**Reception robot with chest screen**

**Who and why**
- For an operator that places guide robots in hotels, clinics and offices, runs them itself and pays for repairs.
- The robot meets guests, leads them along mapped routes and shows pages on a chest touch screen. It gestures with two swinging arms and a head that turns and nods. It carries nothing.

**Volume and cost**
- 150 a year.
- Build cost up to €7,000; tooling for the first series up to €80,000.
- The maker is a small-series machine builder. It can't mould parts over 500 mm long, and two people assemble each robot without a hoist.

**Size and duty**
- Height 1.4 to 1.65 m, screen centre 0.9 to 1.2 m up, mass up to 50 kg.
- Turns on the spot inside a 650 mm circle.
- Runs an 8 h shift at 60 W average, then charges at its own dock.
- Head turns at least 80° and nods at least 12° each way.

**Floors**
- Indoor, dry; ramps to 1:12, edges to 10 mm.
- At least 0.8 m/s; stops within 0.5 m from full speed on the level, and before a stair.

**Guests**
- Stays up when pushed with 40 N at 1.2 m height, from any side.
- Survives a 100 N hand on the head.
- An arm presses no harder than 30 N at the hand.
- Latching emergency stop in a standard 22 mm hole; nothing moves again without a separate reset.

**Must fit**
- The operator's stock touch panel: 13.3 inch, 318 x 196 x 14 mm, 1.1 kg, VESA 75, plugs in the lower edge.

**Repairs**
- A site technician with hex keys changes the battery, the screen or a base cover in under 20 minutes each, with the robot upright.

## Design

**What the brief asks in numbers**

I estimate 42 kg, or 412 N, with the centre of mass 417 mm up and 20 mm behind the drive axle. A 1:12 ramp pulls back with 34 N. The hard cases are the 10 mm edge, the 40 N push on a narrow round base, and the hand on the head.

**Standing and driving**

1. **Six wheels, with the front four on balance beams.** Drive wheels with rear castors alone would tip forwards at 412 × 20 / 1,160 = 7 N at the shoulder, so there are castors at both ends. On a rigid plate, front castors on a 10 mm edge would lift the tyres about 6 mm clear of the floor. So each drive wheel shares a milled aluminium beam with its front castor, pivoted 52 mm ahead of the axle on a 16 mm steel pin in dry polymer bushes. A 10 mm step over the 141 mm between their contacts tilts a beam 4.1°; the stops allow 4.5° and 5°. A sill of that height under the tyres alone also tips the body back 1.3°, 5.4° in all, so the front castors then hang about 1 mm clear while the tyres stay down. A push from behind can rock the body forward on these pivots, so two fixed feet under the chassis plate's front rim, 15 mm off the floor, catch it. They pass a 10 mm edge with 5 mm to spare, and the foot of a 1:12 ramp with over 2 mm.

2. **Hub motors, direct drive.** Two motors rated at 3.5 N m on 140 mm tyres give 100 N. The rear castors take 412 × 72 / 272 = 109 N. Of the 303 N left on the beams, 89/141 reaches the tyres: 191 N, which grips with 115 N at a friction of 0.6. At 820°/s the robot makes 1 m/s. The holding brakes, 2.5 N m each, hold 71 N against the ramp's 34 N.

3. **Braking that the tyres can pass on.** The driver brakes with 2.2 N m a wheel: 63 N, or 1.5 m/s². From 1 m/s that takes 333 mm, plus 50 mm of delay. Four floor sensors in the hem, two facing ahead and two back, look down at 25°; the front pair meets the floor about 550 mm ahead of the front castors.

**A body that stays up while the base opens**

4. **Frame inside, skin outside.** A load-bearing skin could not come off for a repair without taking the body apart. Instead a 6 mm chassis plate and a 4 mm deck, joined by posts, carry a welded frame of four 20 x 1.5 steel tubes. The chest frame is 3 mm aluminium sheet.

5. **An open slit for the lidar.** It is 21 mm high, between base and hem, and crossed only by four 17 mm hexagon spacers and a cable duct. Because the base covers end below the slit, and their tops are open toward the seam, they slide off level with the body standing.

6. **Battery out to the rear.** A pack that drops through the floor would mean laying the robot down. This one lies in a sleeve behind the axle. Four cover screws, four gate screws and its two plugs free it. Leads on covers and gate end in blind-mate plugs, so the technician has no loom to find.

**Skin within the tooling limit**

7. **Formed ABS for the large shells.** A skirt half is 571 mm tall, over the moulding limit, and €80,000 won't buy large tools anyway. Base, skirt, chest, hem and screen tray are vacuum formed, with 3 mm walls on the main shells. Forming asks for draft, rounded edges and openings cut afterwards.

8. **Moulds only for arms and head.** These need screw wells and bosses inside a smooth skin, which forming can't give. That makes six aluminium tools; the longest part is 436 mm. Well roots have a 1.25 mm radius.

9. **Printed PA12 where shapes are awkward and small.** The waist band, lugs, dock panel and neck cover need no tools.

**Arms and head among people**

10. **One spindle, used three times.** Both shoulders and the neck share housing, 6804 bearings and spacer, which serves the cost aim. A 40 N sideways push at the hand, 320 mm out, loads the bearings with 12.8 N m / 13 mm = 985 N. The 100 N hand on the brow, 172 mm from the neck axis, makes 1,320 N. Both are below the bearing's static rating of over 2 kN.

11. **Shoulders that slip.** A stepper of 0.45 N m at 1.3 A, set to 1 A, gives 0.346 × 20 × 0.85 = 5.9 N m through its 20:1 gearbox. Even with the arm's estimated 0.4 kg all at the hand, lifting takes 1.3 N m. The hand presses with 18 N, and yields to a guest at about 25 N. The keyed gearbox shaft floats and carries only torque.

12. **A hollow neck.** A servo straight under the head would leave the cables outside. A 40:60 gear pair puts it beside a shaft with a 14 mm bore, which passes the cables and a USB-C plug. The servo's 3.9 N m stall torque becomes 5.85 N m before losses. A pin in an arc slot stops the neck at about 97°.

13. **Stops for the nod.** The 100 N hand makes 17 N m about the tilt axis, over four times what the tilt servo holds. At 17° the head carrier therefore lies flat on arms of the yoke, which bend at 265 × 43 / 660 = 17 MPa, far below the sheet's yield. The head's own 1.2 kg, taken 50 mm off the axis, needs 0.6 N m of the rated 1.2.

**The chest screen**

14. **Hooked on, then screwed from the sides.** Screws from behind would mean opening the chest. A folded steel hanger on the VESA holes hooks over two screws of a bracket on the chest, and two more lock it. The panel leans back 22°, with its centre 1,052 mm up.

**Supply and cables**

- Battery 25.6 V, 20 Ah; two in-house boards; bought wheel driver, converter, computer, router, lidar, sonars and safety edges.
- The stop button makes the driver brake, then relays cut motor power. The relays stay open until a reset on the screen.
- The trunk cable runs up a frame tube. Head leads pass the neck bore with slack below it.

**Making**

- Plates and brackets: laser cut and folded, mostly in 2 and 3 mm.
- Beams, axle caps and pivot posts: milled. Spindles, pins and front feet: turned.
- Frame: welded and powder coated. Visible shells: painted.

**Assembly**

1. Fit the rear castors, front feet, driver and base board to the chassis plate, then the bench-built wheel beams.
2. Add deck and lidar, then frame and hem.
3. Fit converter, router, computer, battery and gate; slide on the base covers.
4. Fit skirt and waist band.
5. Add shoulders, neck, arms and head.
6. Close the chest front, hang the screen, fit the body board and close the back.

**Check against the brief**

Two needs are missed. The full shift on an ageing battery is still open: the model has the 20 Ah pack, and no room yet for a larger one. And down steep ramps the robot is held below 0.8 m/s.

- Height 1,500 mm, screen centre 1,052 mm: met.
- Turning circle: met; 558 mm over the safety edges, and under 600 mm over the arms swung fully back, against 650 mm.
- Mass: met by estimate, 42 kg; to be weighed.
- Shift: met only when new, 512 Wh / 60 W = 8.5 h; missed as the pack ages, since one down to 94% of its capacity no longer lasts 8 h. A 25 Ah pack would be good down to 480 / 640 = 75%, for about 1.2 kg more, but a wider sleeve and gate alone don't make room for it. With the present length and height it would be 150 × 25 / 20 = 188 mm wide and its sleeve 193 mm, while the rear posts leave 190 mm and the rear castors' screw heads 160 mm. Length alone would make it 225 mm long, and it would strike the base board 215 mm ahead of the gate's pad; height alone would make it 125 mm tall, with 120 mm under the deck. Before release a pack that passes between those heads has to be worked out, somewhat longer and taller instead, with new ways for the looms that run ahead of the battery and over its sleeve.
- Speed 1 m/s: met on the level. Stop in 383 mm on the level: met by calculation, and short of a stair edge that the sensors see about 550 mm ahead. Down a 1:12 ramp only 29 N of braking is left, and from 1 m/s the robot would need 1² / (2 × 0.69) + 0.05 = 0.77 m, more than the sensors see. From 0.8 m/s it would need 0.8² / (2 × 0.69) + 0.04 = 0.50 m, only about 50 mm less than they see, which slightly weaker braking would use up. So its route map has to hold it to 0.7 m/s from before the top of such slopes, which misses the brief's 0.8 m/s there: 0.7² / (2 × 0.69) + 0.035 = 0.39 m, to be tested on a slope that ends at a stair edge. This miss stays open: floor sensors set flatter than 25°, to see further, or harder braking must be worked out, or the operator asked about 0.7 m/s.
- Ramp: met, with 34 N of pull against 100 N from the motors and 115 N of grip. 10 mm edge: swing is enough to keep the tyres down; climbing it on smooth floors is to be tested. From a standstill that takes a friction of √(70² - 60²) / 60 = 0.60, all that is assumed above, so a run-up or a tyre with more grip has to be worked out first.
- Push of 40 N at 1.2 m: met by calculation from the front and the sides, with little to spare; from the front it tips at about 412 × 156 / 1,200 = 54 N, sideways at about 412 × 138 / 1,200 = 47 N with the castors turned inward. From behind it is met by calculation too, but only with the front feet: at 412 × 72 / 1,050 = 28 N, taken about the pivots 150 mm up, the body already rocks 4.5° onto the beams' stops. That is the price of beams on a small round base. On its castors alone a steady push would tip it near 48 N, and a sudden one of 40 N would carry it over: less the 2.0 J that lift the body, it gains 40 × 1.05 × 0.079 - 2.0 = 1.3 J on the way to the stops, and 0.3 J is enough to tip it from there. The feet meet the floor at about 5°, some 217 mm ahead of the centre of mass. From there it tips at 412 × 217 / 1,200 = 74 N, and a push of 40 N needs (89 - 48) / 2 × 0.24 = 5 J to carry it over. Sudden 40 N pushes from behind are to be tested.
- Head turn 90° and nod 15° each way: met.
- 100 N on the head: stops and bearings sized for it; the whole neck and the head's plastic are to be tested.
- Arm force: met at the hand, (5.9 + 1.3) / 0.32 = 23 N with the arm's weight, against 30 N; nearer the shoulder it is higher, 45 N halfway, so the gaps to chest and screen must be checked for trapped fingers before release.
- Stop button and reset: provided, to be tested. Stock panel: fits, with 0.6 mm round it in its tray.
- Repairs in 20 minutes: to be tested. The front cover is the awkward one: its four screws are reached from underneath, with under 80 mm of room above the floor.
- Docking, and assembly by two people without a hoist: to be tested.
- Build cost and tooling: not costed; quotes for both are needed before tools are ordered. Formed shells, six small moulds and the shared spindle serve them.

design.py (build123d, millimetres) builds the pieces and their assembly, and ends with product, the parts list, where each made piece names the folder of its shop programs. Its other words: bodies: what moves as one, the first standing still; joins: how the copies of a body hold; joints: a tree, each at 0 in the pose drawn; stops: copies that meet at the end of a range; couples: gears, screws, belts and cables; rolls: how it runs on the floor; cables: drawn only; order: each copy with the way it comes from, and how far; show: about six seconds of the product at work; along: threaded on before the wire is fixed; yearly: how many are made in a year; spec: the ratings, loads, sizes and flows of such a product; drives: what moves each axis; tools: tool points with their payload. Part 1 of 5:

FILE: design.py
"""Reception robot: two hub-motor wheels, two swinging arms, a pan-and-tilt head and a chest screen. It faces -y."""
import functools
import math
from bisect import bisect
from itertools import accumulate

from build123d import *


SIDES = (-1, 1)  # the robot's right, then its left
FRONT, REAR = -1, 1
DOWN, UP, FORWARD, BACK = (0, 0, -1), (0, 0, 1), (0, -1, 0), (0, 1, 0)
STANDING, HANGING = (Align.CENTER, Align.CENTER, Align.MIN), (Align.CENTER, Align.CENTER, Align.MAX)
PITCH = {2: 0.4, 2.5: 0.45, 3: 0.5, 4: 0.7, 5: 0.8, 6: 1, 8: 1.25}  # ISO metric coarse
CLEAR = {2: 2.4, 2.5: 2.9, 3: 3.4, 4: 4.5, 5: 5.5, 6: 6.6, 8: 9}  # ISO 273 clearance holes
CLINCH = {3: (4.2, 6.3, 1.5), 4: (5.4, 7.9, 2), 5: (6.4, 8.7, 2)}  # self-clinching nuts: hole, body, height
CLINCH_HOLE = {d: hole for d, (hole, _, _) in CLINCH.items()}


def grid(xs, ys):
    return [(x, y) for x in xs for y in ys]


def corners(dx, dy, x=0, y=0):
    return grid((x - dx / 2, x + dx / 2), (y - dy / 2, y + dy / 2))


def ring(d, angles, x=0, y=0):
    return [(x + d / 2 * math.cos(math.radians(a)), y + d / 2 * math.sin(math.radians(a))) for a in angles]


DIAGONAL = (45, 135, 225, 315)

# ---- Skin
AXIS_Y = 45  # waist, neck and shoulders stand behind the wheel axle
WALL, MOULD_WALL, SEAM, MOULD_SEAM = 3, 2.5, 0.8, 0.4  # walls and gaps of formed and of moulded shells
WELL_D, WELL_WALL, BOSS_D, BOSS_PILOT = 8.5, 2, 8, 1.5  # screw wells and the bosses that they meet
ROOT_R = MOULD_WALL / 2  # where a well or boss meets the inner wall
BASE_R, BASE_LOW, BASE_TOP, BASE_EDGE, BASE_SEAM_Y = 274, 66, 215, 8, -70
BASE_DRAFT = 2.6
NOTCH_Z, NOTCH_LONG, NOTCH_SHORT, NOTCH_DEEP = 136, 108, 84, 24  # air inlet behind each seam of the base
GUARD_T, GUARD_LAP, GUARD_SLOT, GUARD_PITCH = 2, 10, (18, 4), 8  # keeps fingers from the wheel behind the inlet
TRIM_WALL, TRIM_FACE, TRIM_BELOW, TRIM_ABOVE = 1.5, 5, 6, 3  # the switching chamber lies in its face
SONARS = {FRONT: [(0, 110), (-50, 128), (50, 128)], REAR: [(-162, 180), (162, 180)]}  # angle from the front, height
SONAR_PITCH, SONAR_D, SONAR_HOLE = 23, 16, 16.5
HEM_R, HEM_LOW, HEM_LEDGE, HEM_TOP, HEM_WALL, HEM_EDGE, STEP_EDGE = 268, 236, 246, 256, 2.5, 5, 4
BAND_LOW, BAND_TOP, BAND_SPIGOT, BAND_PROUD = 812, 843, 10, 2.5
BAND_WALL, BAND_GROOVE, BAND_LAP = 2, (1, 8), 5  # the skirt ends in a groove (its outer flank, its depth) and floats 3 up or down
SKIRT_PLAY, STEP_PLAY, SPIGOT_PLAY = 0.15, 0.9, 0.6  # under its trimmed edge, round the hem's step and round the band's spigots
WAIST = (126, -73, 155, 2.1)
# Rows: height, half width, front, rear, fullness (rear, front)
SKIRT_ROWS = [(HEM_LEDGE, 261, -263, 263, (1.8, 2.3)), (275, 251, -250, 255, (1.8, 2.3)), (330, 228, -223, 239, (1.8, 2.25)),
              (430, 191, -172, 210, (1.85, 2.2)), (530, 163, -133, 190, (1.9, 2.15)), (640, 141, -101, 173, (2, 2.1)),
              (730, 130, -83, 162, 2.1), (BAND_LOW + BAND_LAP, *WAIST)]
CHEST_ROWS = [(BAND_TOP + 0.5, *WAIST), (930, 126, -77, 166, 2.1), (1040, 127, -87, 168, (2.2, 2.1)), (1150, 129, -102, 168, (2.3, 2)),
              (1210, 130, -102, 166, (2.4, 2)), (1307, 128, -97, 160, (2.4, 2.2))]
CHEST_DOME = (48, "dome")
COLLAR_TIP, COLLAR_LEAN, COLLAR_R = (0, -102, 1153), 28, 900  # the V-shaped facet under the neck
COLLAR_TOP, NECK_GAP, CREASE_R = 1311, 3, 10
TONGUE, TONGUE_R, TONGUE_BOND = (24, 30, 2.5), 95, 0.25  # across a seam, along it, thickness; radius of its face; bond line
SKIRT_TONGUES, CHEST_TONGUES = {FRONT: (690,), REAR: (765,)}, {FRONT: (900, 1070), REAR: (985, 1240)}  # heights, by the half that they are bonded to
SIDE_COVER_LEAN = 17
SIDE_COVER = [(87, 6, 4), (6, 378, 80), (-45, 428, 28), (-86, 372, 90), (-86, 6, 4)]  # forward, up the slope from the hem, corner radius
SIDE_COVER_WALL, BOND = 1.8, 0.2  # the bond line under glued covers
SIDE_SLOT = ((-4, 44), (-40, 328), 7)  # the slot along the side cover: from, to, width
GRILLE_AT, GRILLE_TOE, GRILLE_PITCH, GRILLE_HOLE = (100, -44, 1172), 55, 8, 3
VENT_Z, VENT_ROWS, VENT_PITCH, VENT_STEP, VENT_HOLE = 892, 5, 12, 6, 3  # belly vent; step in degrees
SCREEN_W, SCREEN_H, SCREEN_T, SCREEN_R, SCREEN_LEAN, SCREEN_AT = 318, 196, 14, 8, 22, (0, -163, 1052)
SCREEN_PLUGS, SCREEN_PLUG_Z = (-82, 52), -7.5  # in the lower edge
TRAY_WALL, TRAY_RIM, TRAY_DRAFT = 1.8, 2, 3
TRAY_BACK = -SCREEN_T - TRAY_WALL - 0.05  # with its paint
TRAY_NOTCH = (16, -11)  # round a USB-C plug of 12.35 x 6.5: width, floor
SHOULDER_Z, SLEEVE_R, SLEEVE_X, ARM_SLOPE, ARM_SEAM_X = 1160, 30, 132, 45, 170
# Rows: along the arm from the shoulder, lower edge, upper edge, inner x, outer x, fullness
ARM_ROWS = [(-116, -78, 31, 134, 203, 2.6), (40, -86, 32, 134, 207, 2.6), (141, -72, 28, 139, 206, 2.6),
            (235, -43, 19, 156, 203, 2.5), (320, -22, 16, 155, 197, 2.3)]
ARM_ENDS = dict(start=(96, "dome"), end=(34, "dome"))
NECK_R, NECK_LOW, NECK_TOP, TILT_Z = 44, 1296, 1358, 1390
BOWL, BOWL_RIM, NECK_OPENING = (52, 65), (1368, 1382), (48.5, 60.5)  # half axes in x and y; the rim's height at the sides and ahead; the head floor's hole
FACE_Y, FACE_Z, VISOR_W, VISOR_H, VISOR_R, VISOR_T = -102, 1412, 240, 121, 20, 3
BROW_W, BROW_TOP, BROW_R = 108, 1498, 16
# Rows: y, half width, underside, crown, fullness (above, below)
HEAD_ROWS = [(FACE_Y, 119, 1352, 1472, (7.5, 5)), (-50, 127, 1353, 1494, (5, 4.3)), (20, 136, 1356, 1500, (3.9, 4)),
             (70, 139, 1358, 1496, (3.6, 4)), (195, 137, 1360, 1484, (3.4, 4))]
HEAD_DOME, HEAD_SEAM_Z = (80, "dome"), 1381
FACE_GAP, FACE_DRAFT = 0.3, 0.6  # behind the visor
EAR_AT, EAR_D, EAR_T, EAR_LEAN, EAR_TOE = (128, 14, 1428), 58, 1.5, 10, 5
VISOR_SCREWS = corners(204, 88, 0, FACE_Z)
DISPLAY_WINDOW, CAMERA_Z, CAMERA_WINDOW = (156, 88), 1481, (22, 13)

# ---- Chassis
CHASSIS_Z, CHASSIS_T, CHASSIS_R = 82, 6, 255
FLOOR_Z = CHASSIS_Z + CHASSIS_T
WHEEL_D, WHEEL_W, TRACK = 140, 45, 400
AXLE_D, AXLE_FLATS, AXLE_END_X, STATOR = 15, 12, 130, (92, 26)
HUB_BRAKE_D = 60  # the holding brake on the motor's inner face
FRONT_CASTOR, CASTOR_D, CASTOR_W, CASTOR_TRAIL = (129, -163), 64, 48, 22
REAR_CASTOR, REAR_CASTOR_TURN = (110, 198), 30
CASTORS = [(s * x, y) for s in SIDES for x, y in (FRONT_CASTOR, REAR_CASTOR)]
CASTOR_PLATE, CASTOR_PLATE_T, CASTOR_HOLES = (50, 50, 5), 4, corners(38, 38)  # sides and corner radius
FRONT_FEET, FRONT_FOOT = grid((-78, 78), (-228,)), (20, 15)  # diameter, height over the floor
WHEEL_NOTCHES = [(170, -80, 80), (127, -41, 41), (100, -20, 20), (98, -CHASSIS_R, -119)]  # for tyre, lug, motor's lead and front castor: inner x, from y, to y
PIVOT_Y, PIVOT_Z, SWING = -52, 150, (-4.5, 5)  # each carriage rocks about this axis; degrees to its stops, with the wheel down and up
CARRIAGE_X, CARRIAGE_W, CARRIAGE_END, CARRIAGE_BOSS, CARRIAGE_HEEL, CARRIAGE_TOE = 148, 34, 15, 18, 68, (-128, -100)  # its ends' thickness, metal over the pivot, y of its stops
CARRIAGE_BOLTS = [(FRONT_CASTOR[0] + x - CARRIAGE_X, FRONT_CASTOR[1] + y) for x, y in CASTOR_HOLES[2:]]  # the front castor's outer holes lie on its middle
LUG_W, CAP_H, CAP_GAP, CAP_SCREWS, CAP_THREAD, CAP_SLOT = 56, 26, 0.5, 36, 16, AXLE_D + 0.2
BUSH, BUSH_FLANGE, BUSH_PRESS, PIVOT_PLAY, PIVOT_FLOAT = (16, 18, 12), (24, 1), 0.04, 0.06, 0.1  # bore, outside, length; the pin's play across and at each end
PIVOT_STEM, STEM_PLAY, PIVOT_HEAD, PIVOT_THREAD, PIVOT_WASHER = (12, 33), 0.02, (24, 4), 15, (6.4, 17, 3)  # the washer is DIN 7349
PIVOT_L = CARRIAGE_W + 2 * (BUSH_FLANGE[1] + PIVOT_FLOAT)
PIVOT_X = CARRIAGE_X - PIVOT_L / 2
PIVOT_POST, POST_DOWELS, POST_DOWEL, POST_DOWEL_BORE = (35, 30), grid((15,), (-10, 10)), (4, 12), 8  # the dowels lie outward of the post's screw
DOWEL_PRESS, DOWEL_PLAY = 0.03, 0.02  # ISO 2338 pins in reamed holes
DROP_ANGLES, DROP_R, DROP, DROP_DIP = (-20, 20, -160, 160), 224, (34, 14, 21), 25  # floor sensors in the hem, by their angle from the front
DROP_HOLES, DROP_LEAD_D = grid((-13, 13), (0,)), 12
BRAKE_AT, BRAKE, BRAKE_HOLES = (160, 108), (50, 29, 16), [(-20, -10.7), (20, 10.7)]
POST_X, REAR_POST_Y, POST_AF, POST_OPENING = 105, 130, 17, 22
POSTS = grid((-POST_X, POST_X), (PIVOT_Y, REAR_POST_Y))
POST_THREAD, SPACER_STUD, SPACER_RELIEF = 20, 18, (6.2, 3)
DECK_T, DECK_R, DECK_TOP = 4, 238, BASE_TOP - WALL
DECK_Z = DECK_TOP - DECK_T
COVER_LUGS, COVER_LUG, COVER_LUG_R, COVER_SCREW_Z = {FRONT: (-66, -12, 12, 66), REAR: (-138, -116, 116, 138)}, (24, 16), 246, 96  # angles from the front; width, height; the circle of their screws
EDGE_LEAD = sum(COVER_LUGS[REAR][2:]) / 2  # the rear safety edge's lead comes down between two lugs, clear of the castor's sweep
DUCT_Y, DUCT_D, DUCT_WALL, DUCT_L = 168, 50, 2.4, HEM_TOP - DECK_TOP - 0.6
LIDAR_Y, LIDAR_Z, LIDAR_W, LIDAR_H, LIDAR_HEAD, LIDAR_OPENING = -175, 169, 60, 40, (56, 35), 60
COVER_OPENINGS = {FRONT: [(LIDAR_OPENING, BASE_SEAM_Y + 30, LIDAR_Y - LIDAR_OPENING / 2, 28)],
                  REAR: [(236, BASE_SEAM_Y - 14, 143, 12), (DUCT_D + 4, 110, DUCT_Y + DUCT_D / 2 + 2, 12)]}  # width, from y, to y, corner radius
LIDAR_HOLES, LIDAR_FEET = corners(44, 34), corners(92, 30)
BATTERY, BATTERY_Y, BATTERY_PLAY = (150, 180, 100), 125, 0.5  # behind the axle, where it slides out to the rear
THIN, THICK = 2, 3  # the two sheet gauges
FOAM, FOAM_FITTED = (80, 44, 6), 4  # squeezed by a third
STRAP_W, STRAP_Y, STRAP_FOOT, STRAP_HOLES, STOP_HOLES = 100, 130, 94, corners(174, 76), grid((-25, 25), (-104,))
GATE_Y, GATE_FOOT_Y = BATTERY_Y + BATTERY[1] / 2 + FOAM_FITTED, REAR_POST_Y + POST_AF / 2
GATE_H, GATE_X, GATE_TAB, GATE_SCREWS = 52, 80, 56, grid((-POST_X, POST_X), (120, 144))  # its height, its legs, the width of its plug's tab; x, z
LOOM_X, LOOM_Y, LOOM_SOCKET, LOOM_MOUTH, LOOM_FUNNEL = 150, 165, (36, 20, 27), 9, 2.5  # the connectors that mate as covers and gate slide home
LOOM_FOOT, LOOM_FOOT_HOLES = (54, 2.5), grid((-22.5, 22.5), (-27,))
LOOM_PLUG, LOOM_NOSE, LOOM_TAIL, LOOM_FLANGE, LOOM_HOLES = (28, 12), 21, 10, (50, 16, 3), grid((-20.5, 20.5), (0,))
LOOM_Z, HOLDER, HOLDER_T = DECK_Z - LOOM_SOCKET[1] / 2, (52, 30), 3
DRIVER_Y, DRIVER, DRIVER_HOLES = -168, (150, 97, 31), corners(140, 60)
DOCK_Y, DOCK_Z, DOCK_W, DOCK_H = 266, 130, 110, 56  # its corners lie flush with the cover
DOCK_DEPTH, DOCK_LEG, DOCK_HOLES = 24, (12, 44), corners(98, 31, 0, DOCK_Z)  # each leg's width and height; x, z
RECEIVER, RECEIVER_EYES, RECEIVER_HOLES = (20, 26, 5), grid((-5, 5), (0,)), grid((0,), (-10, 10))  # its seat behind the panel
CONTACTS, POWER_SWITCH, CHARGE_JACK = grid((-24, 24), (118,)), (-27, 144), (27, 144)  # x, z
SWITCH_WELL = (26, 18, 8)  # the rocker stays 3 behind the panel's face
SWITCH_CUTOUT = (19.8, 13)  # the standard one for a 21 x 15 snap-in rocker in a panel 3 thick
CONTACT_D, CONTACT_H, CONTACT_STUD, CONTACT_RELIEF = 18, 5, 12, (4.6, 2)
CONTACT_HEX, CONTACT_NECK, CONTACT_PLAY = (19, 2), (9, WALL), 0.3  # across flats and thickness; diameter and length
CONTACT_SEAT = CONTACT_HEX[1] + CONTACT_NECK[1]
CONTACT_NUT, SPRING_WASHER, RING_LUG, LUG_BARREL = (6, 10, 5.2), (6.4, 12, 0.5), (6.4, 12, 0.8), (4.5, 8, 11)  # the barrel's diameter, length and distance from the stud
BOARD_T, BOARD_LIFT = 1.6, 10
BASE_BOARD, BASE_BOARD_Y, BASE_BOARD_HOLES = (180, 100), -50, [*corners(168, 88), (6, -2)]  # under the deck's window, with its fuses toward the rear
BODY_BOARD, BODY_BOARD_Z, BODY_BOARD_HOLES = (140, 100), 1015, corners(108, 90)

# ---- Lower frame
FRAME_T, FOOT_R, FOOT_Y, WAIST_R, WAIST_Z = 4, 190, 20, 102, 820
FOOT_TOP, WAIST_TOP = HEM_TOP + FRAME_T, WAIST_Z + FRAME_T
TUBE_D, TUBE_WALL, TUBE_FOOT_R, TUBE_TOP_R, HOOP_Z = 20, 1.5, 110, 78, 540
TUBE_LEAN = math.degrees(math.atan((TUBE_FOOT_R - TUBE_TOP_R) / (WAIST_Z - FOOT_TOP)))
TUBE_LENGTH = math.hypot(TUBE_FOOT_R - TUBE_TOP_R, WAIST_Z - FOOT_TOP)
SKIRT_LUG, LUG_LEG, LUG_SCREWS = (330, 10, 30), (20, 8.5), corners(220, 280, 0, FOOT_Y)  # width, thickness and height of its rail; width and thickness of its legs
SKIRT_SCREWS = grid((-145, -50, 50, 145), (FOOT_TOP + SKIRT_LUG[2] / 2,))  # x, z
TRUNK_D, TRUNK_OFF, TIES = 7, 13.7, (230, 340, 450)  # the cable up the frame: from its tube's axis, ties along the tube
PAN_SCREWS = ring(350, (0, 60, 120, 180, 240, 300), 0, FOOT_Y)
BAND_SCREWS = corners(50, 172, 0, AXIS_Y)
SHELF_W, SHELF_L, SHELF_H, SHELF_HOLES = 116, 116, 60, corners(140, 70, 0, AXIS_Y)
COMPUTER, COMPUTER_HOLES = (114, 112, 50), corners(75, 75)  # VESA 75
ROUTER_Y, ROUTER, ROUTER_HOLES = -112, (120, 70, 28), grid((-67, 67), (0,))
CONVERTER, CONVERTER_HOLES = (62, 74, 32), grid((-37, 37), (0,))
HATCH_AT, HATCH_LEAN, HATCH, HATCH_WINDOW, HATCH_HOLES = (0, 190, 430), 13, (148, 188), (112, 152), corners(132, 130)
HATCH_FRAME_T, RECESS_SLOPE = 6, 35

# ---- Chest frame
SIDE_X, SIDE_DEPTH, SIDE_TOP, FLANGE, FLANGE_HOLE_X, FLANGE_Z = 85, 100, 1247, 24, 70, (890, 1225)
BACK_PLATE_Z = (FLANGE_Z[0], 1222)
SIDE_SCREWS = corners(2 * FLANGE_HOLE_X, 60, 0, AXIS_Y)  # through the feet, and through the neck plate
FRAME_FRONT, FRAME_REAR = AXIS_Y - SIDE_DEPTH / 2, AXIS_Y + SIDE_DEPTH / 2
FLANGE_SCREWS = {FRONT: grid((-FLANGE_HOLE_X, FLANGE_HOLE_X), (990, 1100)), REAR: grid((-FLANGE_HOLE_X, FLANGE_HOLE_X), (910, 1205))}  # x, z
PAD_Y, PAD_Z, PAD = -105, 1043, (128, 176)  # the screen's seat on the chest
PAD_SCREWS, PAD_CABLES, PAD_CABLE_D = corners(72, 126, 0, PAD_Z), grid((-22, 22), (1010,)), 18  # x, z; the holes pass the plugs
VESA = corners(75, 75)  # VESA 75
BRACKET_X, BRACKET_H, HANGER_H, HANGER_DEEP, HANGER_PLAY = 50, 144, 92, -40, 0.15
HOOKS, HOOK_SLOT = grid((-22, 22), (-30,)), 12  # up the screen, and out of its glass; the upper one hangs in a slot
SHELL_POST, SHELL_SCREWS = 55, grid((-28, 28), (935, 1100, 1212))  # x, z
BACK_Y = FRAME_REAR + THICK + SHELL_POST + WALL
STOP_BUTTON_Z, STOP_BUTTON_HOLE = 1185, 22.3  # IEC 60947 22 mm mounting hole

# ---- Spindles: both shoulders and the neck share housing, bearings and circlip
BEARING, SEAT_PLAY, SHAFT_PRESS, SHAFT_RELIEF = (20, 32, 7), 0.02, 0.01, 0.04  # 6804, pressed on k5 shafts and bonded in H7 seats
SPACER = (20.1, 23.5)  # between the inner rings
HOUSING_L, HOUSING_D, HOUSING_FLANGE, HOUSING_ROOM, HOUSING_RIB = 39, 44, (64, 5), 36, 29
RIB_PLAY, HOUSING_DOWELS, HOUSING_DOWEL = 0.1, ring(54, (90, 270)), (3, 8)
DOWEL_SLOT = (HOUSING_DOWEL[0] + DOWEL_PLAY, 1)  # one dowel of each housing stands in a slot that points at the other: width, travel
HOUSING_HOLES, BEARING_SEATS, SENSOR_AT = ring(54, DIAGONAL), (19, 32), 13
STEP_D, HUB_D, HUB_T, HUB_PILOT, HUB_CIRCLE = 23.5, 44, 7, (20, 2.5), 32
HUB_HOLES, CLAMP_RING, HUB_SLEEVE = ring(HUB_CIRCLE, DIAGONAL), (40, 21), (4.3, 7)
CIRCLIP = (19, 1.2, 1.3)  # DIN 471 for 20: groove diameter, ring, groove width
SHOULDER_SHAFT = (4, 48)  # from the housing's foot: inner end, face of the flange
GEARBOX_HOLES, GEARBOX_PILOT, GEARBOX_SHAFT = ring(28, DIAGONAL), 22, 8
KEYED_BORE, KEYED_END, KEYWAY, SHAFT_HOLLOW = 8.1, 19, (3.03, 5.4), 12  # for the gearbox's DIN 6885 key of 3; it floats, and carries only torque
COLLAR_D, COLLAR_T, COLLAR_FLATS, COLLAR_PLAY = 27, 6, 17, 0.1
FLAG_D, FLAG_EDGE, SENSOR_GAP = 34, 3.1, 0.8
ARM_HUB_X, ARM_HUB_T, ARM_SCREWS = SIDE_X + SHOULDER_SHAFT[1], 4, [(-70, -23, 186), (120, -23, 193), (235, -12, 190)]  # along, across, x
ARM_TRAVEL = 0.8  # the middle boss locates the arm's halves; the end ones lie in slots, which take up the shrinkage
NECK_PLATE_TOP, PAN_SHAFT, PAN_BORE, PAN_MOUTH = SIDE_TOP + THICK, (-32, 103), 14, 0.8  # the bore passes a USB-C plug
MODULE, WHEEL_TEETH, PINION_TEETH, GEAR_W, BACKLASH, GEAR_HUB = 1, 60, 40, 8, 0.08, (40, 12)
WHEEL_BORE, WHEEL_L, PINION_BORE = BEARING[0], GEAR_W + GEAR_HUB[1], 5
PAN_KEY, KEY_FLOOR, WHEEL_KEYWAY = (18, 5, 3), 8.1, (5.02, 11.3)  # DIN 6885-3: length, width, height; its seat's floor and the keyway's, from the axis
PINION_SPIGOT, HORN_RECESS, SERVO_FIT = (7.98, 1.5), (8, 2), 2.6  # these and the housing's dowels set the gears' centres
STOP_PIN, STOP_PIN_SEAT, STOP_PIN_R, PAN_STOP = (5, 14), 4.97, 15, 95  # keeps a hand from winding up the head's cables
PINION_Y = AXIS_Y + MODULE * (WHEEL_TEETH + PINION_TEETH) / 2
SERVO, SERVO_NOSE, SERVO_HOLES = (46.5, 28.5, 34), 11.25, grid((-8, 32), (-11, 11))
HORN_D, HORN_H, HORN_HOLES = 20, 6.5, ring(14, DIAGONAL)
GEAR_TOP, WHEEL_END = NECK_PLATE_TOP - HORN_H, -HORN_H - WHEEL_L
YOKE_Z, YOKE_X, NECK_SCREWS = NECK_PLATE_TOP + PAN_SHAFT[1], 31, grid((0,), (-32, 32))
CARRIER_X, CARRIER_Z, CARRIER_HOLES = YOKE_X + HORN_H, 1422, corners(40, 152, 0, AXIS_Y)
CARRIER_L, TILT_STOP, STOP_LAND, STOP_ARM = 168, 17, (58, 72), (-10, 2)  # degrees to the yoke's stops; their lands, from the axis; the stop arms' lower edge at root and tip
TILT_BEARING, TILT_SEAT, TILT_FLOAT, PIN_FLANGE, PIN_HOLES = (6, 13, 5), 12.99, 0.6, (26, 3), grid((0,), (-9, 9))  # F686
DISPLAY, DISPLAY_HOLES, CAMERA_HOLES = (165, 100, 8), corners(120, 60), grid((-14, 14), (0,))
FACE_FOOT_Z, FACE_FEET = 1364, grid((-50, 50), (-78,))
HEAD_SEATS = [(s * 100, y, z) for s in SIDES for y, z in ((-50, 1466), (120, 1452))]
MIC_Z, MIC_D, MIC, MIC_SCREWS = 1489, 66, (4, 4, 1.5), grid((-18, 18), (0,))
MICS, SOUND_HOLE, SOUND_DUCT, GASKET_T, GASKET_FITTED = ring(MIC_D - 12, DIAGONAL), 2, 5, 1.5, 1

# ---- Sockets
SOCKET = (12, 8, 4)
BASE_SOCKETS = {"battery": (-52, -39), "wheels": (-72, -3), "brake": (-50.5, 25), "body": (-42, 41), "switch": (-26, 42), "dock": (-6, 42), "jack": (13, 42), "converter": (30, 42),
                "computer": (80, 8), "wheel bus": (80, -18), "dock receiver": (46, 43), "front cover": (62, 33), "rear cover": (19, -43), "battery bus": (1, -43),
                "drop 1": (73.5, -43), "drop 2": (39, -43), "drop 3": (62, -43), "drop 4": (50.5, -43)}
BODY_SOCKETS = {"base": (0, -40), "screen": (-38, -40), "stop": (0, 41), "pan": (-16, 41), "tilt": (16, 41), "right motor": (40, 41), "left motor": (-40, 41),
                "right home": (62, 30), "left home": (-62, 30), "right speaker": (62, -30), "left speaker": (-62, -30)}
BATTERY_SOCKETS = [(BATTERY[0] / 2, 77, z) for z in (79, 90)]  # power, bus
LIDAR_SOCKET = (-6, LIDAR_W / 2, 26)
DRIVER_SOCKETS = [(x, 38, DRIVER[2] + 6) for x in (-50, -25, 25, 50)]  # right motor, bus, supply, left motor
CONVERTER_SOCKETS = [(x, s * CONVERTER[1] / 2, 18) for x, s in ((12, REAR), (-15, FRONT), (15, FRONT))]  # 24 V, computer, router
ROUTER_SOCKETS = [(x, ROUTER[1] / 2, 18) for x in (15, 35)]  # 12 V, Ethernet
COMPUTER_SOCKETS = [(x, s * COMPUTER[1] / 2, 22) for x, s in ((3, REAR), (-20, REAR), (-15, FRONT), (35, FRONT))]  # bus, lidar, 12 V, Ethernet
DISPLAY_SOCKETS = [(x, z, -DISPLAY[2]) for x, z in ((0, -12), (20, 14), (-20, 14))]  # USB-C, camera, microphones
SERVO_SOCKET, GEARMOTOR_SOCKET, CAMERA_SOCKET = (3, -SERVO[1] / 2, -28), (0, 21.15, -58), (0, -2, -DISPLAY[2])

# ---- Frames that pieces share
UPRIGHT = Plane((0, 0, 0), x_dir=UP, z_dir=BACK)
LENGTHWISE = Plane((0, 0, 0), x_dir=BACK, z_dir=UP)
SCREEN_PLANE = Plane(SCREEN_AT, x_dir=(1, 0, 0), z_dir=Vector(FORWARD).rotate(Axis.X, -SCREEN_LEAN))
HATCH_PLANE = Plane(HATCH_AT, x_dir=(-1, 0, 0), z_dir=Vector(BACK).rotate(Axis.X, HATCH_LEAN))
ARMS = [Plane((0, AXIS_Y, SHOULDER_Z), x_dir=Vector(DOWN).rotate(Axis.X, -ARM_SLOPE), z_dir=(s, 0, 0)) for s in SIDES]


def facing(at, side, toe, lean=0):
    """A plane on the skin of that side; its normal is turned toe from the front toward the side, and lean upward."""
    way = Vector(FORWARD).rotate(Axis.X, -lean).rotate(Axis.Z, side * toe)
    return Plane((side * at[0], at[1], at[2]), x_dir=Vector(UP).cross(way), z_dir=way)


def base_radius(z, inset=0):
    return BASE_R - inset - (z - BASE_LOW) * math.tan(math.radians(BASE_DRAFT))


def around(angle, r, z):
    """At that angle from the front."""
    return Vector(0, -r, z).rotate(Axis.Z, angle)


def sonar_plane(angle, z):
    """On the base cover's inner wall, looking out."""
    return facing(tuple(around(angle, base_radius(z, WALL), z)), 1, angle)


def cover_screw_plane(angle):
    return facing(tuple(around(angle, base_radius(COVER_SCREW_Z), COVER_SCREW_Z)), 1, angle, BASE_DRAFT)


def rearward(x, y, z):
    return Plane((x, y, z), x_dir=(-1, 0, 0), z_dir=BACK)


def forward(x, y, z):
    return Plane((x, y, z), x_dir=(1, 0, 0), z_dir=FORWARD)


DROPS = [Plane(around(a, DROP_R, HEM_TOP - HEM_WALL), x_dir=Vector(1, 0, 0).rotate(Axis.Z, a), z_dir=UP) for a in DROP_ANGLES]
CASTOR_SEATS = [Plane((x, y, CHASSIS_Z), x_dir=Vector(x, 0, 0).rotate(Axis.Z, math.copysign(REAR_CASTOR_TURN, -x) * (y > 0)), z_dir=UP) for x, y in CASTORS]  # x points outward
LOOMS = [forward(-LOOM_X, -LOOM_Y, LOOM_Z), rearward(LOOM_X, LOOM_Y, LOOM_Z), rearward(-LOOM_X, GATE_FOOT_Y, LOOM_Z)]  # the plugs of front cover, rear cover and gate
LOOM_SCREWS = [plane.from_local_coords((x, LOOM_SOCKET[1] / 2, z)) for plane in LOOMS for x, z in LOOM_FOOT_HOLES]
KEY_SEAT = Plane((KEY_FLOOR, 0, WHEEL_END + WHEEL_L / 2), x_dir=UP, z_dir=(1, 0, 0))  # on the pan shaft
SIDE_COVERS = [facing((SKIRT_ROWS[0][1], 0, HEM_LEDGE), s, 90, SIDE_COVER_LEAN) for s in SIDES]
GRILLES = [facing(GRILLE_AT, s, GRILLE_TOE) for s in SIDES]
EARS = [facing(EAR_AT, s, 90 - EAR_TOE, EAR_LEAN) for s in SIDES]
GRILLE_HOLES = [(0, 0), *ring(2 * GRILLE_PITCH, range(0, 360, 60)), *ring(4 * GRILLE_PITCH, range(0, 360, 30))]
VENT_HOLES = [((k - (8 - row % 2) / 2) * VENT_STEP, VENT_Z + row * VENT_PITCH) for row in range(VENT_ROWS) for k in range(9 - row % 2)]  # angle, z


# ---- Features

def aim(at, way):
    """The place of a screw or hole that starts at this point and runs along way."""
    return Location(Plane(at, z_dir=-Vector(way)))


def on_z(points, z):
    return [(x, y, z) for x, y in points]


def on_y(points, y):
    return [(x, y, z) for x, z in points]


def on_plane(plane, points, height=0):
    return [plane.from_local_coords((x, y, height)) for x, y in points]


def drill(d, spots, depth, way=DOWN):
    with Locations(*[aim(p, way) for p in spots]):
        Cylinder(d / 2, depth, align=HANGING, mode=Mode.SUBTRACT)


def slot(width, travel, spots, depth, way=DOWN, lengthwise=(1, 0, 0)):
    """Holes that are drawn out by travel, about their spots."""
    with BuildSketch(*[Plane(p, x_dir=lengthwise, z_dir=way) for p in spots]) as outline:
        SlotCenterToCenter(travel, width)
    extrude(outline.sketch, depth, way, mode=Mode.SUBTRACT)


def tap(d, spots, depth, way=DOWN):
    """Blind threads; the core hole goes three pitches deeper."""
    drill(d, spots, depth, way)
    drill(d - PITCH[d], spots, depth + 3 * PITCH[d], way)


def cone(at, way, d, length=120, draft=1.05):
    """Grows by its draft along way."""
    return Solid.make_cone(d / 2, d / 2 + length * math.tan(math.radians(draft)), length, Plane(at, z_dir=way))


def bosses(seats, way, inside, d=BOSS_D, bore=4):
    """Tubes from their seats to the shell's wall."""
    for seat in seats:
        add((cone(seat, way, d, 60) - cone(seat, way, bore + 0.04, 60, -0.6)) & inside)


def wells(seats, way, inside, screw, pilot=BOSS_PILOT, travel=0):
    """Sunk from the skin to their seats; each takes a screw's head on its floor, and a boss in the recess beyond. With travel, hole and recess are slots along x."""
    way = Vector(way)
    for seat in map(Vector, seats):
        add(cone(seat - way * pilot, way, WELL_D + 2 * WELL_WALL) & inside)
        add(cone(seat + way * MOULD_WALL, way, WELL_D), mode=Mode.SUBTRACT)
    for d, depth, toward in ((CLEAR[screw], MOULD_WALL, way), (BOSS_D + 0.3, pilot, -way)):
        if travel:
            slot(d, travel, seats, depth, toward)
        elif depth:
            drill(d, seats, depth, toward)


def roots(shell):
    """The edges in which wells and bosses meet the inner wall of a moulded shell."""
    wall = shell.faces().sort_by(SortBy.AREA)[-2]
    return [edge for wire in wall.inner_wires() if wire.bounding_box().size.X < 3 * WELL_D for edge in wire.edges()]


def turned(*profile):
    """Revolves (r, z) points about z."""
    revolve(Plane.XZ * Face(Wire.make_polygon(profile)), Axis.Z)


def folded(t, *middle):
    """The section of a sheet whose middle runs through the points, bent at an inside radius of one thickness."""
    points = [Vector(p) for p in middle]
    normals = [Vector(UP).cross(b - a).normalized() for a, b in zip(points, points[1:])]
    mitres = [normals[0], *((a + b) / (1 + a.dot(b)) for a, b in zip(normals, normals[1:])), normals[-1]]
    left, right = ([p + m * (side * t / 2) for p, m in zip(points, mitres)] for side in (1, -1))
    with BuildSketch() as sketch:
        add(Face(Wire.make_polygon(right + left[::-1])))
        for k in range(1, len(points) - 1):
            inner, outer = (left, right) if normals[k - 1].cross(normals[k]).Z > 0 else (right, left)
            fillet(sketch.vertices().sort_by_distance(inner[k])[0], t)
            fillet(sketch.vertices().sort_by_distance(outer[k])[0], 2 * t)
    return sketch.sketch


def top_hat(t, half, foot, foot_level, crown_level):
    """Feet, legs and crown; all sizes to the middle of the sheet."""
    return folded(t, (-foot, foot_level), (-half, foot_level), (-half, crown_level), (half, crown_level), (half, foot_level), (foot, foot_level))


def gear_outline(teeth):
    """Involute teeth of 20 degrees; the first lies on +x."""
    pitch_r, pressure = MODULE * teeth / 2, math.radians(20)
    base_r, root_r, tip_r = pitch_r * math.cos(pressure), pitch_r - 1.25 * MODULE, pitch_r + MODULE
    involute = lambda a: math.tan(a) - a
    half = lambda r: (math.pi * MODULE / 2 - BACKLASH) / (2 * pitch_r) + involute(pressure) - involute(math.acos(min(base_r / r, 1)))
    at = lambda r, a: Vector(r * math.cos(a), r * math.sin(a))
    radii, step, edges = [root_r + (tip_r - root_r) * k / 4 for k in range(5)], 2 * math.pi / teeth, []
    for a in (k * step for k in range(teeth)):
        rise, fall = [at(r, a - half(r)) for r in radii], [at(r, a + half(r)) for r in radii[::-1]]
        edges += [Edge.make_spline(rise), Edge.make_three_point_arc(rise[-1], at(tip_r, a), fall[0]), Edge.make_spline(fall),
                  Edge.make_three_point_arc(fall[-1], at(root_r, a + step / 2), at(root_r, a + step - half(root_r)))]
    return Face(Wire(edges))


# ---- Lofted bodies

def section(x, y0, y1, z0, z1, n, mid, slope, side, spans=12):
    """The outline across X at x: y0 to y1 wide at height mid, z0 to z1 high. n: 2 an ellipse, 3 full, 6 nearly square; (above, below) if they differ. Both halves lean in from mid by slope, the draft."""
    y, half, edges = (y0 + y1) / 2, (y1 - y0) / 2, []
    for high, power in zip((z1 - mid, z0 - mid), n if isinstance(n, tuple) else (n, n)):
        if abs(high) < 1e-6:
            edges.append(Edge.make_line((x, y1, mid), (x, y0, mid)))
            continue
        lean = min(slope * abs(high), 0.6 * half)
        turns = [k * math.pi / 400 for k in range(401)]
        rise = [abs(math.sin(t)) ** (2 / power) if 0 < k < 400 else 0 for k, t in enumerate(turns)]
        fine = [Vector(x, y + (half - lean * r) * math.copysign(abs(math.cos(t)) ** (2 / power), math.cos(t)), mid + high * r) for t, r in zip(turns, rise)]
        run = [0, *accumulate((b - a).length for a, b in zip(fine, fine[1:]))]
        spots = [(bisect(run, s := run[-1] * k / spans) - 1, s) for k in range(1, spans)]
        points = [fine[0], *(fine[i] + (fine[i + 1] - fine[i]) * ((s - run[i]) / (run[i + 1] - run[i])) for i, s in spots), fine[-1]]
        ways = [Vector(0, -lean, way * high).normalized() * (run[-1] / spans) for way in (1, -1)]
        edges.append(Edge.make_spline(points, ways, parameters=list(range(spans + 1)), scale=False))
    return Wire([edges[side < 0], Edge.make_line((x, y0, mid), (x, y1, mid))] if side else edges)


def rounded(s, depth, how):
    """Rows that close the end s over depth: a "dome", a barrel about "y" or "z" (which narrows at its tip, for draft), or "flat" with an edge of that radius."""
    x, y0, y1, z0, z1, n, mid = s
    y, out = (y0 + y1) / 2, []
    for f in (0.12, 0.2, 0.3, 0.4, 0.5, 0.6, 0.7, 0.8, 0.87, 0.93, 0.97, 0.99, 1):
        fy, fz = {"dome": (f, f), "y": (1, f), "z": (f, 1 - (1 - f) ** 4 * 1.3), "flat": (1, 1)}[how]
        edge = abs(depth) * (1 - f) * (how == "flat")
        out.append((x + depth * (1 - math.sqrt(1 - f * f)), y + (y0 - y) * fy + edge, y + (y1 - y) * fy - edge, mid + (z0 - mid) * fz + edge, mid + (z1 - mid) * fz - edge, n, mid))
    return out


def even(rows):
    """Rows at even steps, on curves that pass through the given ones and never overshoot them: a loft through uneven sections bulges."""
    flat = [(*r[:5], *(r[5] if isinstance(r[5], tuple) else (r[5], r[5])), r[6]) for r in rows]
    steps = [math.hypot(b[0] - a[0], max(abs(v - u) for u, v in zip(a[1:5], b[1:5]))) for a, b in zip(flat, flat[1:])]
    rates = [[(v - u) / h for u, v in zip(a, b)] for a, b, h in zip(flat, flat[1:], steps)]
    slopes = [rates[0], *([2 * p * q / (p + q) if p * q > 0 else 0 for p, q in zip(a, b)] for a, b in zip(rates, rates[1:])), rates[-1]]
    out, count = [], min(max(round(sum(steps) / 10), 20), 50)
    for i in range(count):
        s, k = i * sum(steps) / (count - 1), 0
        while k < len(steps) - 1 and s > steps[k]:
            s, k = s - steps[k], k + 1
        t, h = s / steps[k], steps[k]
        r = [(1 + 2 * t) * (1 - t) ** 2 * a + t * (1 - t) ** 2 * h * p + t * t * (3 - 2 * t) * b + t * t * (t - 1) * h * q for a, b, p, q in zip(flat[k], flat[k + 1], slopes[k], slopes[k + 1])]
        out.append((*r[:5], (r[5], r[6]), r[7]))
    return out


def laid(rows, wall, start, end, past):
    rows = [(*r[:5], r[5] if len(r) > 5 else 2.5, r[6] if len(r) > 6 else (r[3] + r[4]) / 2) for r in rows]
    if wall:
        slope = lambda k, i: (rows[min(k + 1, len(rows) - 1)][i] - rows[max(k - 1, 0)][i]) / (rows[min(k + 1, len(rows) - 1)][0] - rows[max(k - 1, 0)][0])
        rows = [(r[0], *(r[i] + wall * math.hypot(1, slope(k, i)) * (1 if i % 2 else -1) for i in range(1, 5)), *r[5:]) for k, r in enumerate(rows)]
    for way, how in ((1, start), (-1, end)):
        first, rest = (rows[0], rows[1:]) if way > 0 else (rows[-1], rows[-2::-1])
        beyond = past * bool(wall) / abs(rest[0][0] - first[0])
        first = (first[0] + way * wall, *first[1:]) if how else (*(a + (a - b) * beyond for a, b in zip(first[:5], rest[0])), *first[5:])
        rows = ((rounded(first, way * max(how[0] - wall, 1), how[1]) if how else [first]) + rest)[::way]
    return even(rows)


def body(rows, wall=0.0, start=None, end=None, side=0, past=1.0, draft=1.5, at=Plane.XY, spans=12):
    """A smooth solid along X through rows (x, y0, y1, z0, z1, n, mid); n and mid may be left off; mid = z0 (a flat bottom) is for solid bodies with square or dome ends only.
    start, end: (depth, "dome", "y", "z" or "flat") closes that end inside the first or last x, round or with an edge radius, and the next row lies further in than depth; None cuts it square and leaves it open.
    With wall: the room inside, which runs past an open end. side: 1 or -1 gives only what lies above or below mid; a room then reaches 1 past it, so that a half shell is the one less the other. at: where X, Y and Z lie."""
    rows = [(*r[:6], r[6] - side * bool(wall)) for r in laid(rows, wall, start, end, past)]
    near = [(rows[max(k - 1, 0)], rows[min(k + 1, len(rows) - 1)]) for k in range(len(rows))]
    steep = [min(math.hypot(1, max(abs(b[1] - a[1]), abs(b[2] - a[2])) / (b[0] - a[0])), 4) for a, b in near]
    return Solid.make_loft([at * section(*r, math.tan(math.radians(draft)) * s, side, spans) for r, s in zip(rows, steep)])


def upright(rows, side=0):
    """Rows of skirt or chest, for the half on that side of the seam."""
    return [(z, -w, w, front, rear, n, AXIS_Y + side * SEAM / 2) for z, w, front, rear, n in rows]


def waist_outline(z, inset):
    w, front, rear, n = WAIST
    return Face(UPRIGHT * section(z, inset - w, w - inset, front + inset, rear - inset, n, AXIS_Y, math.tan(math.radians(1.5)), 0))


@functools.cache
def base_body(wall=0, below=0):
    with BuildPart() as part:
        low, top = BASE_LOW - below, BASE_TOP - wall
        turned((0, low), (base_radius(low, wall), low), (base_radius(top, wall), top), (0, top))
        fillet(part.edges().filter_by(GeomType.CIRCLE).sort_by(Axis.Z)[-1], BASE_EDGE - wall)
    return part.part


def room_row(rows, wall, z, end=None):
    """The row of skirt or chest at that height, so far inside its skin."""
    room = laid(upright(rows), wall, None, end, 8)
    k = bisect([r[0] for r in room], z)
    low, high = room[k - 1:k + 1]
    return (*(a + (b - a) * (z - low[0]) / (high[0] - low[0]) for a, b in zip(low[:5], high)), *low[5:])


@functools.cache
def hem_body(wall=0, below=0):
    """A lip, the ledge that the skirt stands on, and the step that follows the skirt's inside and locates it."""
    lip, draft = (HEM_R - wall, HEM_LEDGE - SKIRT_PLAY - wall), math.tan(math.radians(1.5))
    with BuildPart() as step:
        outlines = [UPRIGHT * section(*room_row(SKIRT_ROWS, WALL + STEP_PLAY + wall, z), draft, 0) for z in (lip[1] - 1, HEM_TOP - wall)]
        add(Solid.make_loft([Wire(Edge.make_spline([w @ ((k + 0.5) / 32) for k in range(32)], periodic=True, parameters=list(range(33)))) for w in outlines], ruled=True))
        fillet(step.faces().sort_by(Axis.Z)[-1].edges(), STEP_EDGE - wall)
    with BuildPart() as part:
        with BuildSketch(Plane.XZ) as profile:
            Polygon((0, HEM_LOW - below), (lip[0] + 0.05 * (lip[1] - HEM_LOW + below), HEM_LOW - below), lip, (0, lip[1]), align=None)
            fillet(profile.vertices().sort_by_distance(lip)[0], HEM_EDGE - wall)
        revolve(axis=Axis.Z)
        add(step.part)
    return part.part


@functools.cache
def skirt_half(side, wall=0, past=1):
    return body(upright(SKIRT_ROWS, side), wall, side=side, past=past, at=UPRIGHT)


def skirt_screw_plane(x, z):
    at, normal = min(skirt_half(REAR).find_intersection_points(Axis((x, BASE_R, z), FORWARD)), key=lambda hit: -hit[0].Y)
    return Plane(at, z_dir=normal)


def seam_plane(rows, end, side, z):
    """On the inner wall of skirt or chest where its halves meet, looking out."""
    low, high = (room_row(rows, WALL, z + s, end)[2] for s in SIDES)
    return facing(((low + high) / 2, AXIS_Y, z), side, 90, math.degrees(math.atan((low - high) / 2)))


@functools.cache
def skirt_body(side, wall=0, past=1):
    with BuildPart() as part:
        add(skirt_half(side, wall, past))
        if side == REAR:
            floor = HATCH[1] / 2 + 2 + wall * math.tan(math.radians(RECESS_SLOPE / 2))
            rim = floor + 40 / math.tan(math.radians(RECESS_SLOPE))
            with BuildSketch(Plane(HATCH_AT, x_dir=HATCH_PLANE.y_dir, z_dir=HATCH_PLANE.x_dir)):
                Polygon((-floor, -wall), (floor, -wall), (rim, 40 - wall), (-rim, 40 - wall), align=None)
            extrude(amount=BASE_R, both=True, mode=Mode.SUBTRACT)  # the hatch's recess
            fillet(part.edges().filter_by(lambda e: e.geom_type != GeomType.LINE and (e @ 0.5).Y > HATCH_AT[1] - 20 and abs((e @ 0.5).Z - HATCH_AT[2]) < HATCH[1] - 30), CREASE_R - wall)
    return part.part


def collar_scoop(wall):
    lean = Vector(UP).rotate(Axis.X, -COLLAR_LEAN)
    inward = lean.cross(Vector(1, 0, 0))
    with BuildPart() as part:
        with Locations((0, AXIS_Y - 8, COLLAR_TIP[2] - 20)):
            Box(300, 200, 200, align=(Align.CENTER, Align.MAX, Align.MIN))
        with Locations(Plane(Vector(COLLAR_TIP) + inward * COLLAR_R, x_dir=inward, z_dir=lean)):
            Cylinder(COLLAR_R - wall, 800, mode=Mode.SUBTRACT)
    return part.part


def screen_pad(wall):
    with BuildPart() as part:
        with BuildSketch(Plane.XZ.offset(-PAD_Y - wall)):
            with Locations((0, PAD_Z)):
                RectangleRounded(PAD[0] - 1.7 * wall, PAD[1] - 1.7 * wall, 16 - 0.85 * wall)
        extrude(amount=-60, taper=-10)
        fillet(part.faces().sort_by(Axis.Y)[0].edges(), 8 - wall)
    return part.part


@functools.cache
def chest_body(side, wall=0, past=1):
    """Half of the chest with its collar round the neck and its sleeves round the shoulders; with wall, the room inside."""
    beyond, seam_y = past * bool(wall), AXIS_Y + side * (SEAM / 2 - bool(wall))
    with BuildPart() as openings:
        with Locations((0, seam_y + side * bool(wall), 1270)):
            Cylinder(NECK_R + NECK_GAP + WALL - wall, COLLAR_TOP - 1270 + beyond, align=STANDING, rotation=(0, 0, -90 * side))
        with Locations((0, seam_y + side * bool(wall), SHOULDER_Z)):
            add(Solid.make_cylinder(SLEEVE_R - wall, 2 * (SLEEVE_X + beyond), Plane((-SLEEVE_X - beyond, 0, 0), x_dir=(0, -side, 0), z_dir=(1, 0, 0))))
        split(bisect_by=Plane((0, seam_y, 0), z_dir=(0, side, 0)))
    with BuildPart() as part:
        add(body(upright(CHEST_ROWS, side), wall, end=CHEST_DOME, side=side, past=past, at=UPRIGHT))
        if side == FRONT:
            add(collar_scoop(wall), mode=Mode.SUBTRACT)
            fillet(part.faces().filter_by(GeomType.CYLINDER)[0].edges(), CREASE_R - wall)
            add(screen_pad(wall))
        else:
            split(bisect_by=Plane((0, BACK_Y - wall, 0), z_dir=FORWARD))  # flat land for screws and stop button
        add(openings.part)
    return part.part


@functools.cache
def arm_body(side, wall=0):
    """Along x from the shoulder, with z out of the robot's side: the inner half (-1), the outer (1) or both."""
    with BuildPart() as part:
        add(body([(*row, ARM_SEAM_X + side * MOULD_SEAM / 2) for row in ARM_ROWS], wall, side=side, **ARM_ENDS))
        if side < 0:
            add(cone((0, 0, ARM_HUB_X + wall), UP, HUB_D + 2 - 2 * wall, 34, 1.5))
    return part.part


@functools.cache
def head_body(side, wall=0):
    """Below the seam (-1), above it (1) or both."""
    with BuildPart() as part:
        add(body([(y, -w, w, *rest, HEAD_SEAM_Z + side * MOULD_SEAM / 2) for y, w, *rest in HEAD_ROWS], wall, end=HEAD_DOME, side=side, draft=2, at=LENGTHWISE, spans=24))
        if side > 0 and wall >= 0:
            for y, drop, narrow in ((FACE_Y - bool(wall), 0, 0), (40, 16, 20)):
                with BuildSketch(Plane.XZ.offset(-y)) as brow:
                    with Locations((0, BROW_TOP - 0.5 - drop - wall)):
                        Trapezoid(BROW_W + 1 - narrow - 2 * wall, 60, 88, align=(Align.CENTER, Align.MAX))
                    fillet(brow.vertices().group_by(Axis.Y)[-1], BROW_R - wall)
            loft(ruled=True)  # the camera's brow
        if side:
            split(bisect_by=Plane((0, FACE_Y + FACE_GAP - bool(wall), HEAD_SEAM_Z), z_dir=Vector(BACK).rotate(Axis.X, -side * FACE_DRAFT)))
    return part.part

# ---- Chassis

def make_chassis_plate():
    with BuildPart() as part:
        with BuildSketch() as outline:
            Circle(CHASSIS_R)
            for inner, start, end in WHEEL_NOTCHES:
                with Locations(*[(s * (inner + CHASSIS_R / 2), (start + end) / 2) for s in SIDES]):
                    Rectangle(CHASSIS_R, end - start, mode=Mode.SUBTRACT)
            fillet(outline.vertices(), 6)
        extrude(amount=CHASSIS_T)
        through = lambda d, points: drill(d, on_z(points, CHASSIS_T), CHASSIS_T)
        through(CLEAR[5], [(p.X, p.Y) for seat in CASTOR_SEATS[1::2] for p in on_plane(seat, CASTOR_HOLES)])
        through(POST_DOWEL[0] + DOWEL_PLAY, [(s * (POST_X + x), PIVOT_Y + y) for s in SIDES for x, y in POST_DOWELS])
        through(CLEAR[8], FRONT_FEET)
        through(CLEAR[8], POSTS)
        through(CLEAR[4], [tuple(around(a, COVER_LUG_R, 0))[:2] for a in COVER_LUGS[FRONT] + COVER_LUGS[REAR]])
        through(4, shifted(STRAP_HOLES, y=STRAP_Y) + shifted(STOP_HOLES, y=BATTERY_Y) + shifted(DRIVER_HOLES, y=DRIVER_Y))
        through(3, [(p.X, p.Y) for p in on_plane(BOARDS[0], BASE_BOARD_HOLES)] + shifted(BRAKE_HOLES, *BRAKE_AT))
    return part.part


def landing(y, angle):
    """The point of the carriage's underside that lies on the chassis plate at that swing."""
    a = math.radians(angle)
    return y, PIVOT_Z + (FLOOR_Z - PIVOT_Z - (y - PIVOT_Y) * math.sin(a)) / math.cos(a)


def make_wheel_carriage():
    """A balance beam that shares its side's load between the drive wheel and the front castor, whatever the floor does.
    The lug bears on the upper flat of the axle; heel and toe stop it on the chassis plate."""
    half, low, top, foot = LUG_W / 2, WHEEL_D / 2 + AXLE_FLATS / 2, PIVOT_Z + CARRIAGE_BOSS, FLOOR_Z + CARRIAGE_END
    nose, ankle = (FRONT_CASTOR[1] + s * CASTOR_PLATE[1] / 2 for s in SIDES)
    heel, toe = [landing(y, SWING[0]) for y in (half, CARRIAGE_HEEL)], [landing(y, SWING[1]) for y in CARRIAGE_TOE]
    arch, instep, crown = (-half, PIVOT_Z - 2 * CARRIAGE_BOSS), (ankle + 4, foot), [(PIVOT_Y - s * CARRIAGE_END, top) for s in SIDES]
    with BuildPart() as part:
        with BuildSketch(Plane.YZ) as outline:
            Polygon((-half, low), (half, low), *heel, (CARRIAGE_HEEL, heel[1][1] + CARRIAGE_END), *crown, instep, (nose, foot), (nose, FLOOR_Z), (ankle, FLOOR_Z), *toe, arch, align=None)
            fillet([outline.vertices().sort_by_distance(p)[0] for p in (heel[0], toe[0], arch, instep, *crown)], 10)
        extrude(amount=CARRIAGE_W / 2, both=True)
        drill(BUSH[1], [(CARRIAGE_W / 2, PIVOT_Y, PIVOT_Z)], CARRIAGE_W, (-1, 0, 0))
        chamfer(part.edges(Select.LAST).filter_by(GeomType.CIRCLE), 0.5)
        drill(CLEAR[5], on_z(CARRIAGE_BOLTS, foot), CARRIAGE_END)
        tap(6, [(0, s * CAP_SCREWS / 2, low) for s in SIDES], CAP_THREAD, UP)
    return part.part


def make_castor_shoe():
    """Backs the front castor's plate where it stands out from the carriage."""
    with BuildPart() as part:
        with BuildSketch():
            RectangleRounded(CASTOR_PLATE[0] + 4, CASTOR_PLATE[1] + 4, CASTOR_PLATE[2])
        extrude(amount=CHASSIS_T)
        drill(CLEAR[5], on_z(CASTOR_HOLES, CHASSIS_T), CHASSIS_T)
    return part.part


def make_front_foot():
    """Hangs under the chassis plate, and catches the body when a push from behind rocks it onto the carriages' stops.
    It clears a 10 mm edge and the foot of a 1:12 ramp."""
    d, gap = FRONT_FOOT
    with BuildPart() as part:
        Cylinder(d / 2, CHASSIS_Z - gap, align=HANGING)
        fillet(part.edges().filter_by(GeomType.CIRCLE).sort_by(Axis.Z)[0], 3)
        tap(8, [(0, 0, 0)], POST_THREAD)
    return part.part


def make_axle_cap():
    """About the axle."""
    top = AXLE_FLATS / 2 - CAP_GAP
    with BuildPart() as part:
        with Locations((0, 0, top)):
            Box(CARRIAGE_W, LUG_W, CAP_H - CAP_GAP, align=HANGING)
            Box(CARRIAGE_W, CAP_SLOT, AXLE_FLATS - CAP_GAP, align=HANGING, mode=Mode.SUBTRACT)
        drill(CLEAR[6], [(0, s * CAP_SCREWS / 2, top) for s in SIDES], CAP_H)
    return part.part


def make_pivot_post():
    """About its screws, with x outward. It joins chassis plate and deck, and takes the frame's load straight to the carriage's pin; two dowels set the wheel's toe."""
    face, high = PIVOT_X - POST_X, DECK_Z - FLOOR_Z
    with BuildPart() as part:
        with Locations((face, 0, 0)):
            Box(*PIVOT_POST, high, align=(Align.MAX, Align.CENTER, Align.MIN))
        drill(PIVOT_STEM[0], [(face, 0, PIVOT_Z - FLOOR_Z)], PIVOT_POST[0], (-1, 0, 0))
        chamfer(part.edges().filter_by(GeomType.CIRCLE).sort_by(Axis.X)[-1], 0.5)
        tap(8, [(0, 0, 0)], POST_THREAD, UP)
        tap(8, [(0, 0, high)], POST_THREAD)
        drill(POST_DOWEL[0] - DOWEL_PRESS, on_z(POST_DOWELS, 0), POST_DOWEL_BORE + 0.6, UP)
    return part.part


def pivot_pin_profile():
    """From the stem's end, past the shoulder in z = 0 and the journal, to the head."""
    stem, end, journal, (head_d, head_t) = (PIVOT_STEM[0] - STEM_PLAY) / 2, -PIVOT_STEM[1], (BUSH[0] - PIVOT_PLAY) / 2, PIVOT_HEAD
    return [(stem - 0.5, end), (stem, end + 0.5), (stem, 0), (journal - 0.3, 0), (journal, 0.5), (journal, PIVOT_L), (head_d / 2, PIVOT_L),
            (head_d / 2, PIVOT_L + head_t - 0.5), (head_d / 2 - 0.5, PIVOT_L + head_t)]


def make_pivot_pin():
    """A screw draws its shoulder against the post, and its head keeps the carriage on."""
    profile = pivot_pin_profile()
    with BuildPart() as part:
        turned((0, profile[0][1]), *profile, (0, profile[-1][1]))
        tap(6, [(0, 0, profile[0][1])], PIVOT_THREAD, UP)
    return part.part


def make_deck_post():
    """The gate's screws go across it, and clock it before its own are tightened."""
    with BuildPart() as part:
        with BuildSketch():
            RegularPolygon(POST_AF / 2, 6, major_radius=False)
        extrude(amount=DECK_Z - FLOOR_Z)
        tap(8, [(0, 0, 0)], POST_THREAD, UP)
        tap(8, [(0, 0, DECK_Z - FLOOR_Z)], POST_THREAD)
        drill(5, [(0, POST_AF / 2, z - FLOOR_Z) for x, z in GATE_SCREWS if x > 0], POST_AF, FORWARD)
    return part.part


def stud_profile(d, length, relief):
    """Hangs from z = 0: the thread's relief, the thread and its lead-in."""
    lead = 0.8 * PITCH[d]
    return [(relief[0] / 2, 0), (relief[0] / 2, -relief[1]), (d / 2, -relief[1]), (d / 2, lead - length), (d / 2 - lead, -length), (0, -length)]


def make_slit_spacer():
    """Carries the body across the lidar's slit; its M8 stud clamps the deck, and goes in with threadlocker at 6 N m."""
    with BuildPart() as part:
        with BuildSketch():
            RegularPolygon(POST_AF / 2, 6, major_radius=False)
        extrude(amount=HEM_TOP - DECK_TOP)
        turned(*stud_profile(8, SPACER_STUD, SPACER_RELIEF), (0, 0))
        tap(8, [(0, 0, HEM_TOP - DECK_TOP)], POST_THREAD)
    return part.part


def make_deck_plate():
    with BuildPart() as part:
        with BuildSketch():
            Circle(DECK_R)
            with Locations((0, LIDAR_Y)):
                RectangleRounded(LIDAR_W + 4, LIDAR_W + 4, 4, mode=Mode.SUBTRACT)
            with Locations((0, 8)):
                RectangleRounded(150, 220, 20, mode=Mode.SUBTRACT)
            with Locations(*[(s * 162, 10) for s in SIDES]):
                RectangleRounded(60, 150, 20, mode=Mode.SUBTRACT)
        extrude(amount=DECK_T)
        through = lambda d, points: drill(d, on_z(points, DECK_T), DECK_T)
        through(CLEAR[8], POSTS)
        through(DUCT_D - 2 * DUCT_WALL, [(0, DUCT_Y)])
        through(3, [(x, LIDAR_Y + y) for x, y in LIDAR_FEET] + [(p.X, p.Y) for p in LOOM_SCREWS])
    return part.part


def make_lidar_bracket():
    """Hangs under the deck; the lidar stands on z = 0."""
    top = DECK_Z - LIDAR_Z
    with BuildPart() as part:
        extrude(Plane.XZ * top_hat(THIN, LIDAR_W / 2 + 4, 54, top - THIN / 2, -THIN / 2), 25, both=True)
        drill(CLEAR[3], on_z(LIDAR_HOLES, 0), THIN)
        drill(CLEAR[3], on_z(LIDAR_FEET, top), THIN)
    return part.part


def make_battery_strap():
    """A sleeve that stays on the chassis: the battery slides through it, and the looms lie on its roof."""
    with BuildPart() as part:
        extrude(Plane.XZ * top_hat(THIN, BATTERY[0] / 2 + BATTERY_PLAY + THIN / 2, STRAP_FOOT, THIN / 2, BATTERY[2] + 2 * BATTERY_PLAY + THIN / 2), STRAP_W / 2, both=True)
        drill(CLEAR[4], on_z(STRAP_HOLES, THIN), THIN)
    return part.part


def make_battery_stop():
    """The angle ahead of the battery, about the battery's middle."""
    face = -BATTERY[1] / 2 - THIN / 2
    with BuildPart() as part:
        extrude(Plane.YZ * folded(THIN, (face, 30), (face, THIN / 2), (face - 21, THIN / 2)), 35, both=True)
        drill(CLEAR[4], on_z(STOP_HOLES, THIN), THIN)
    return part.part
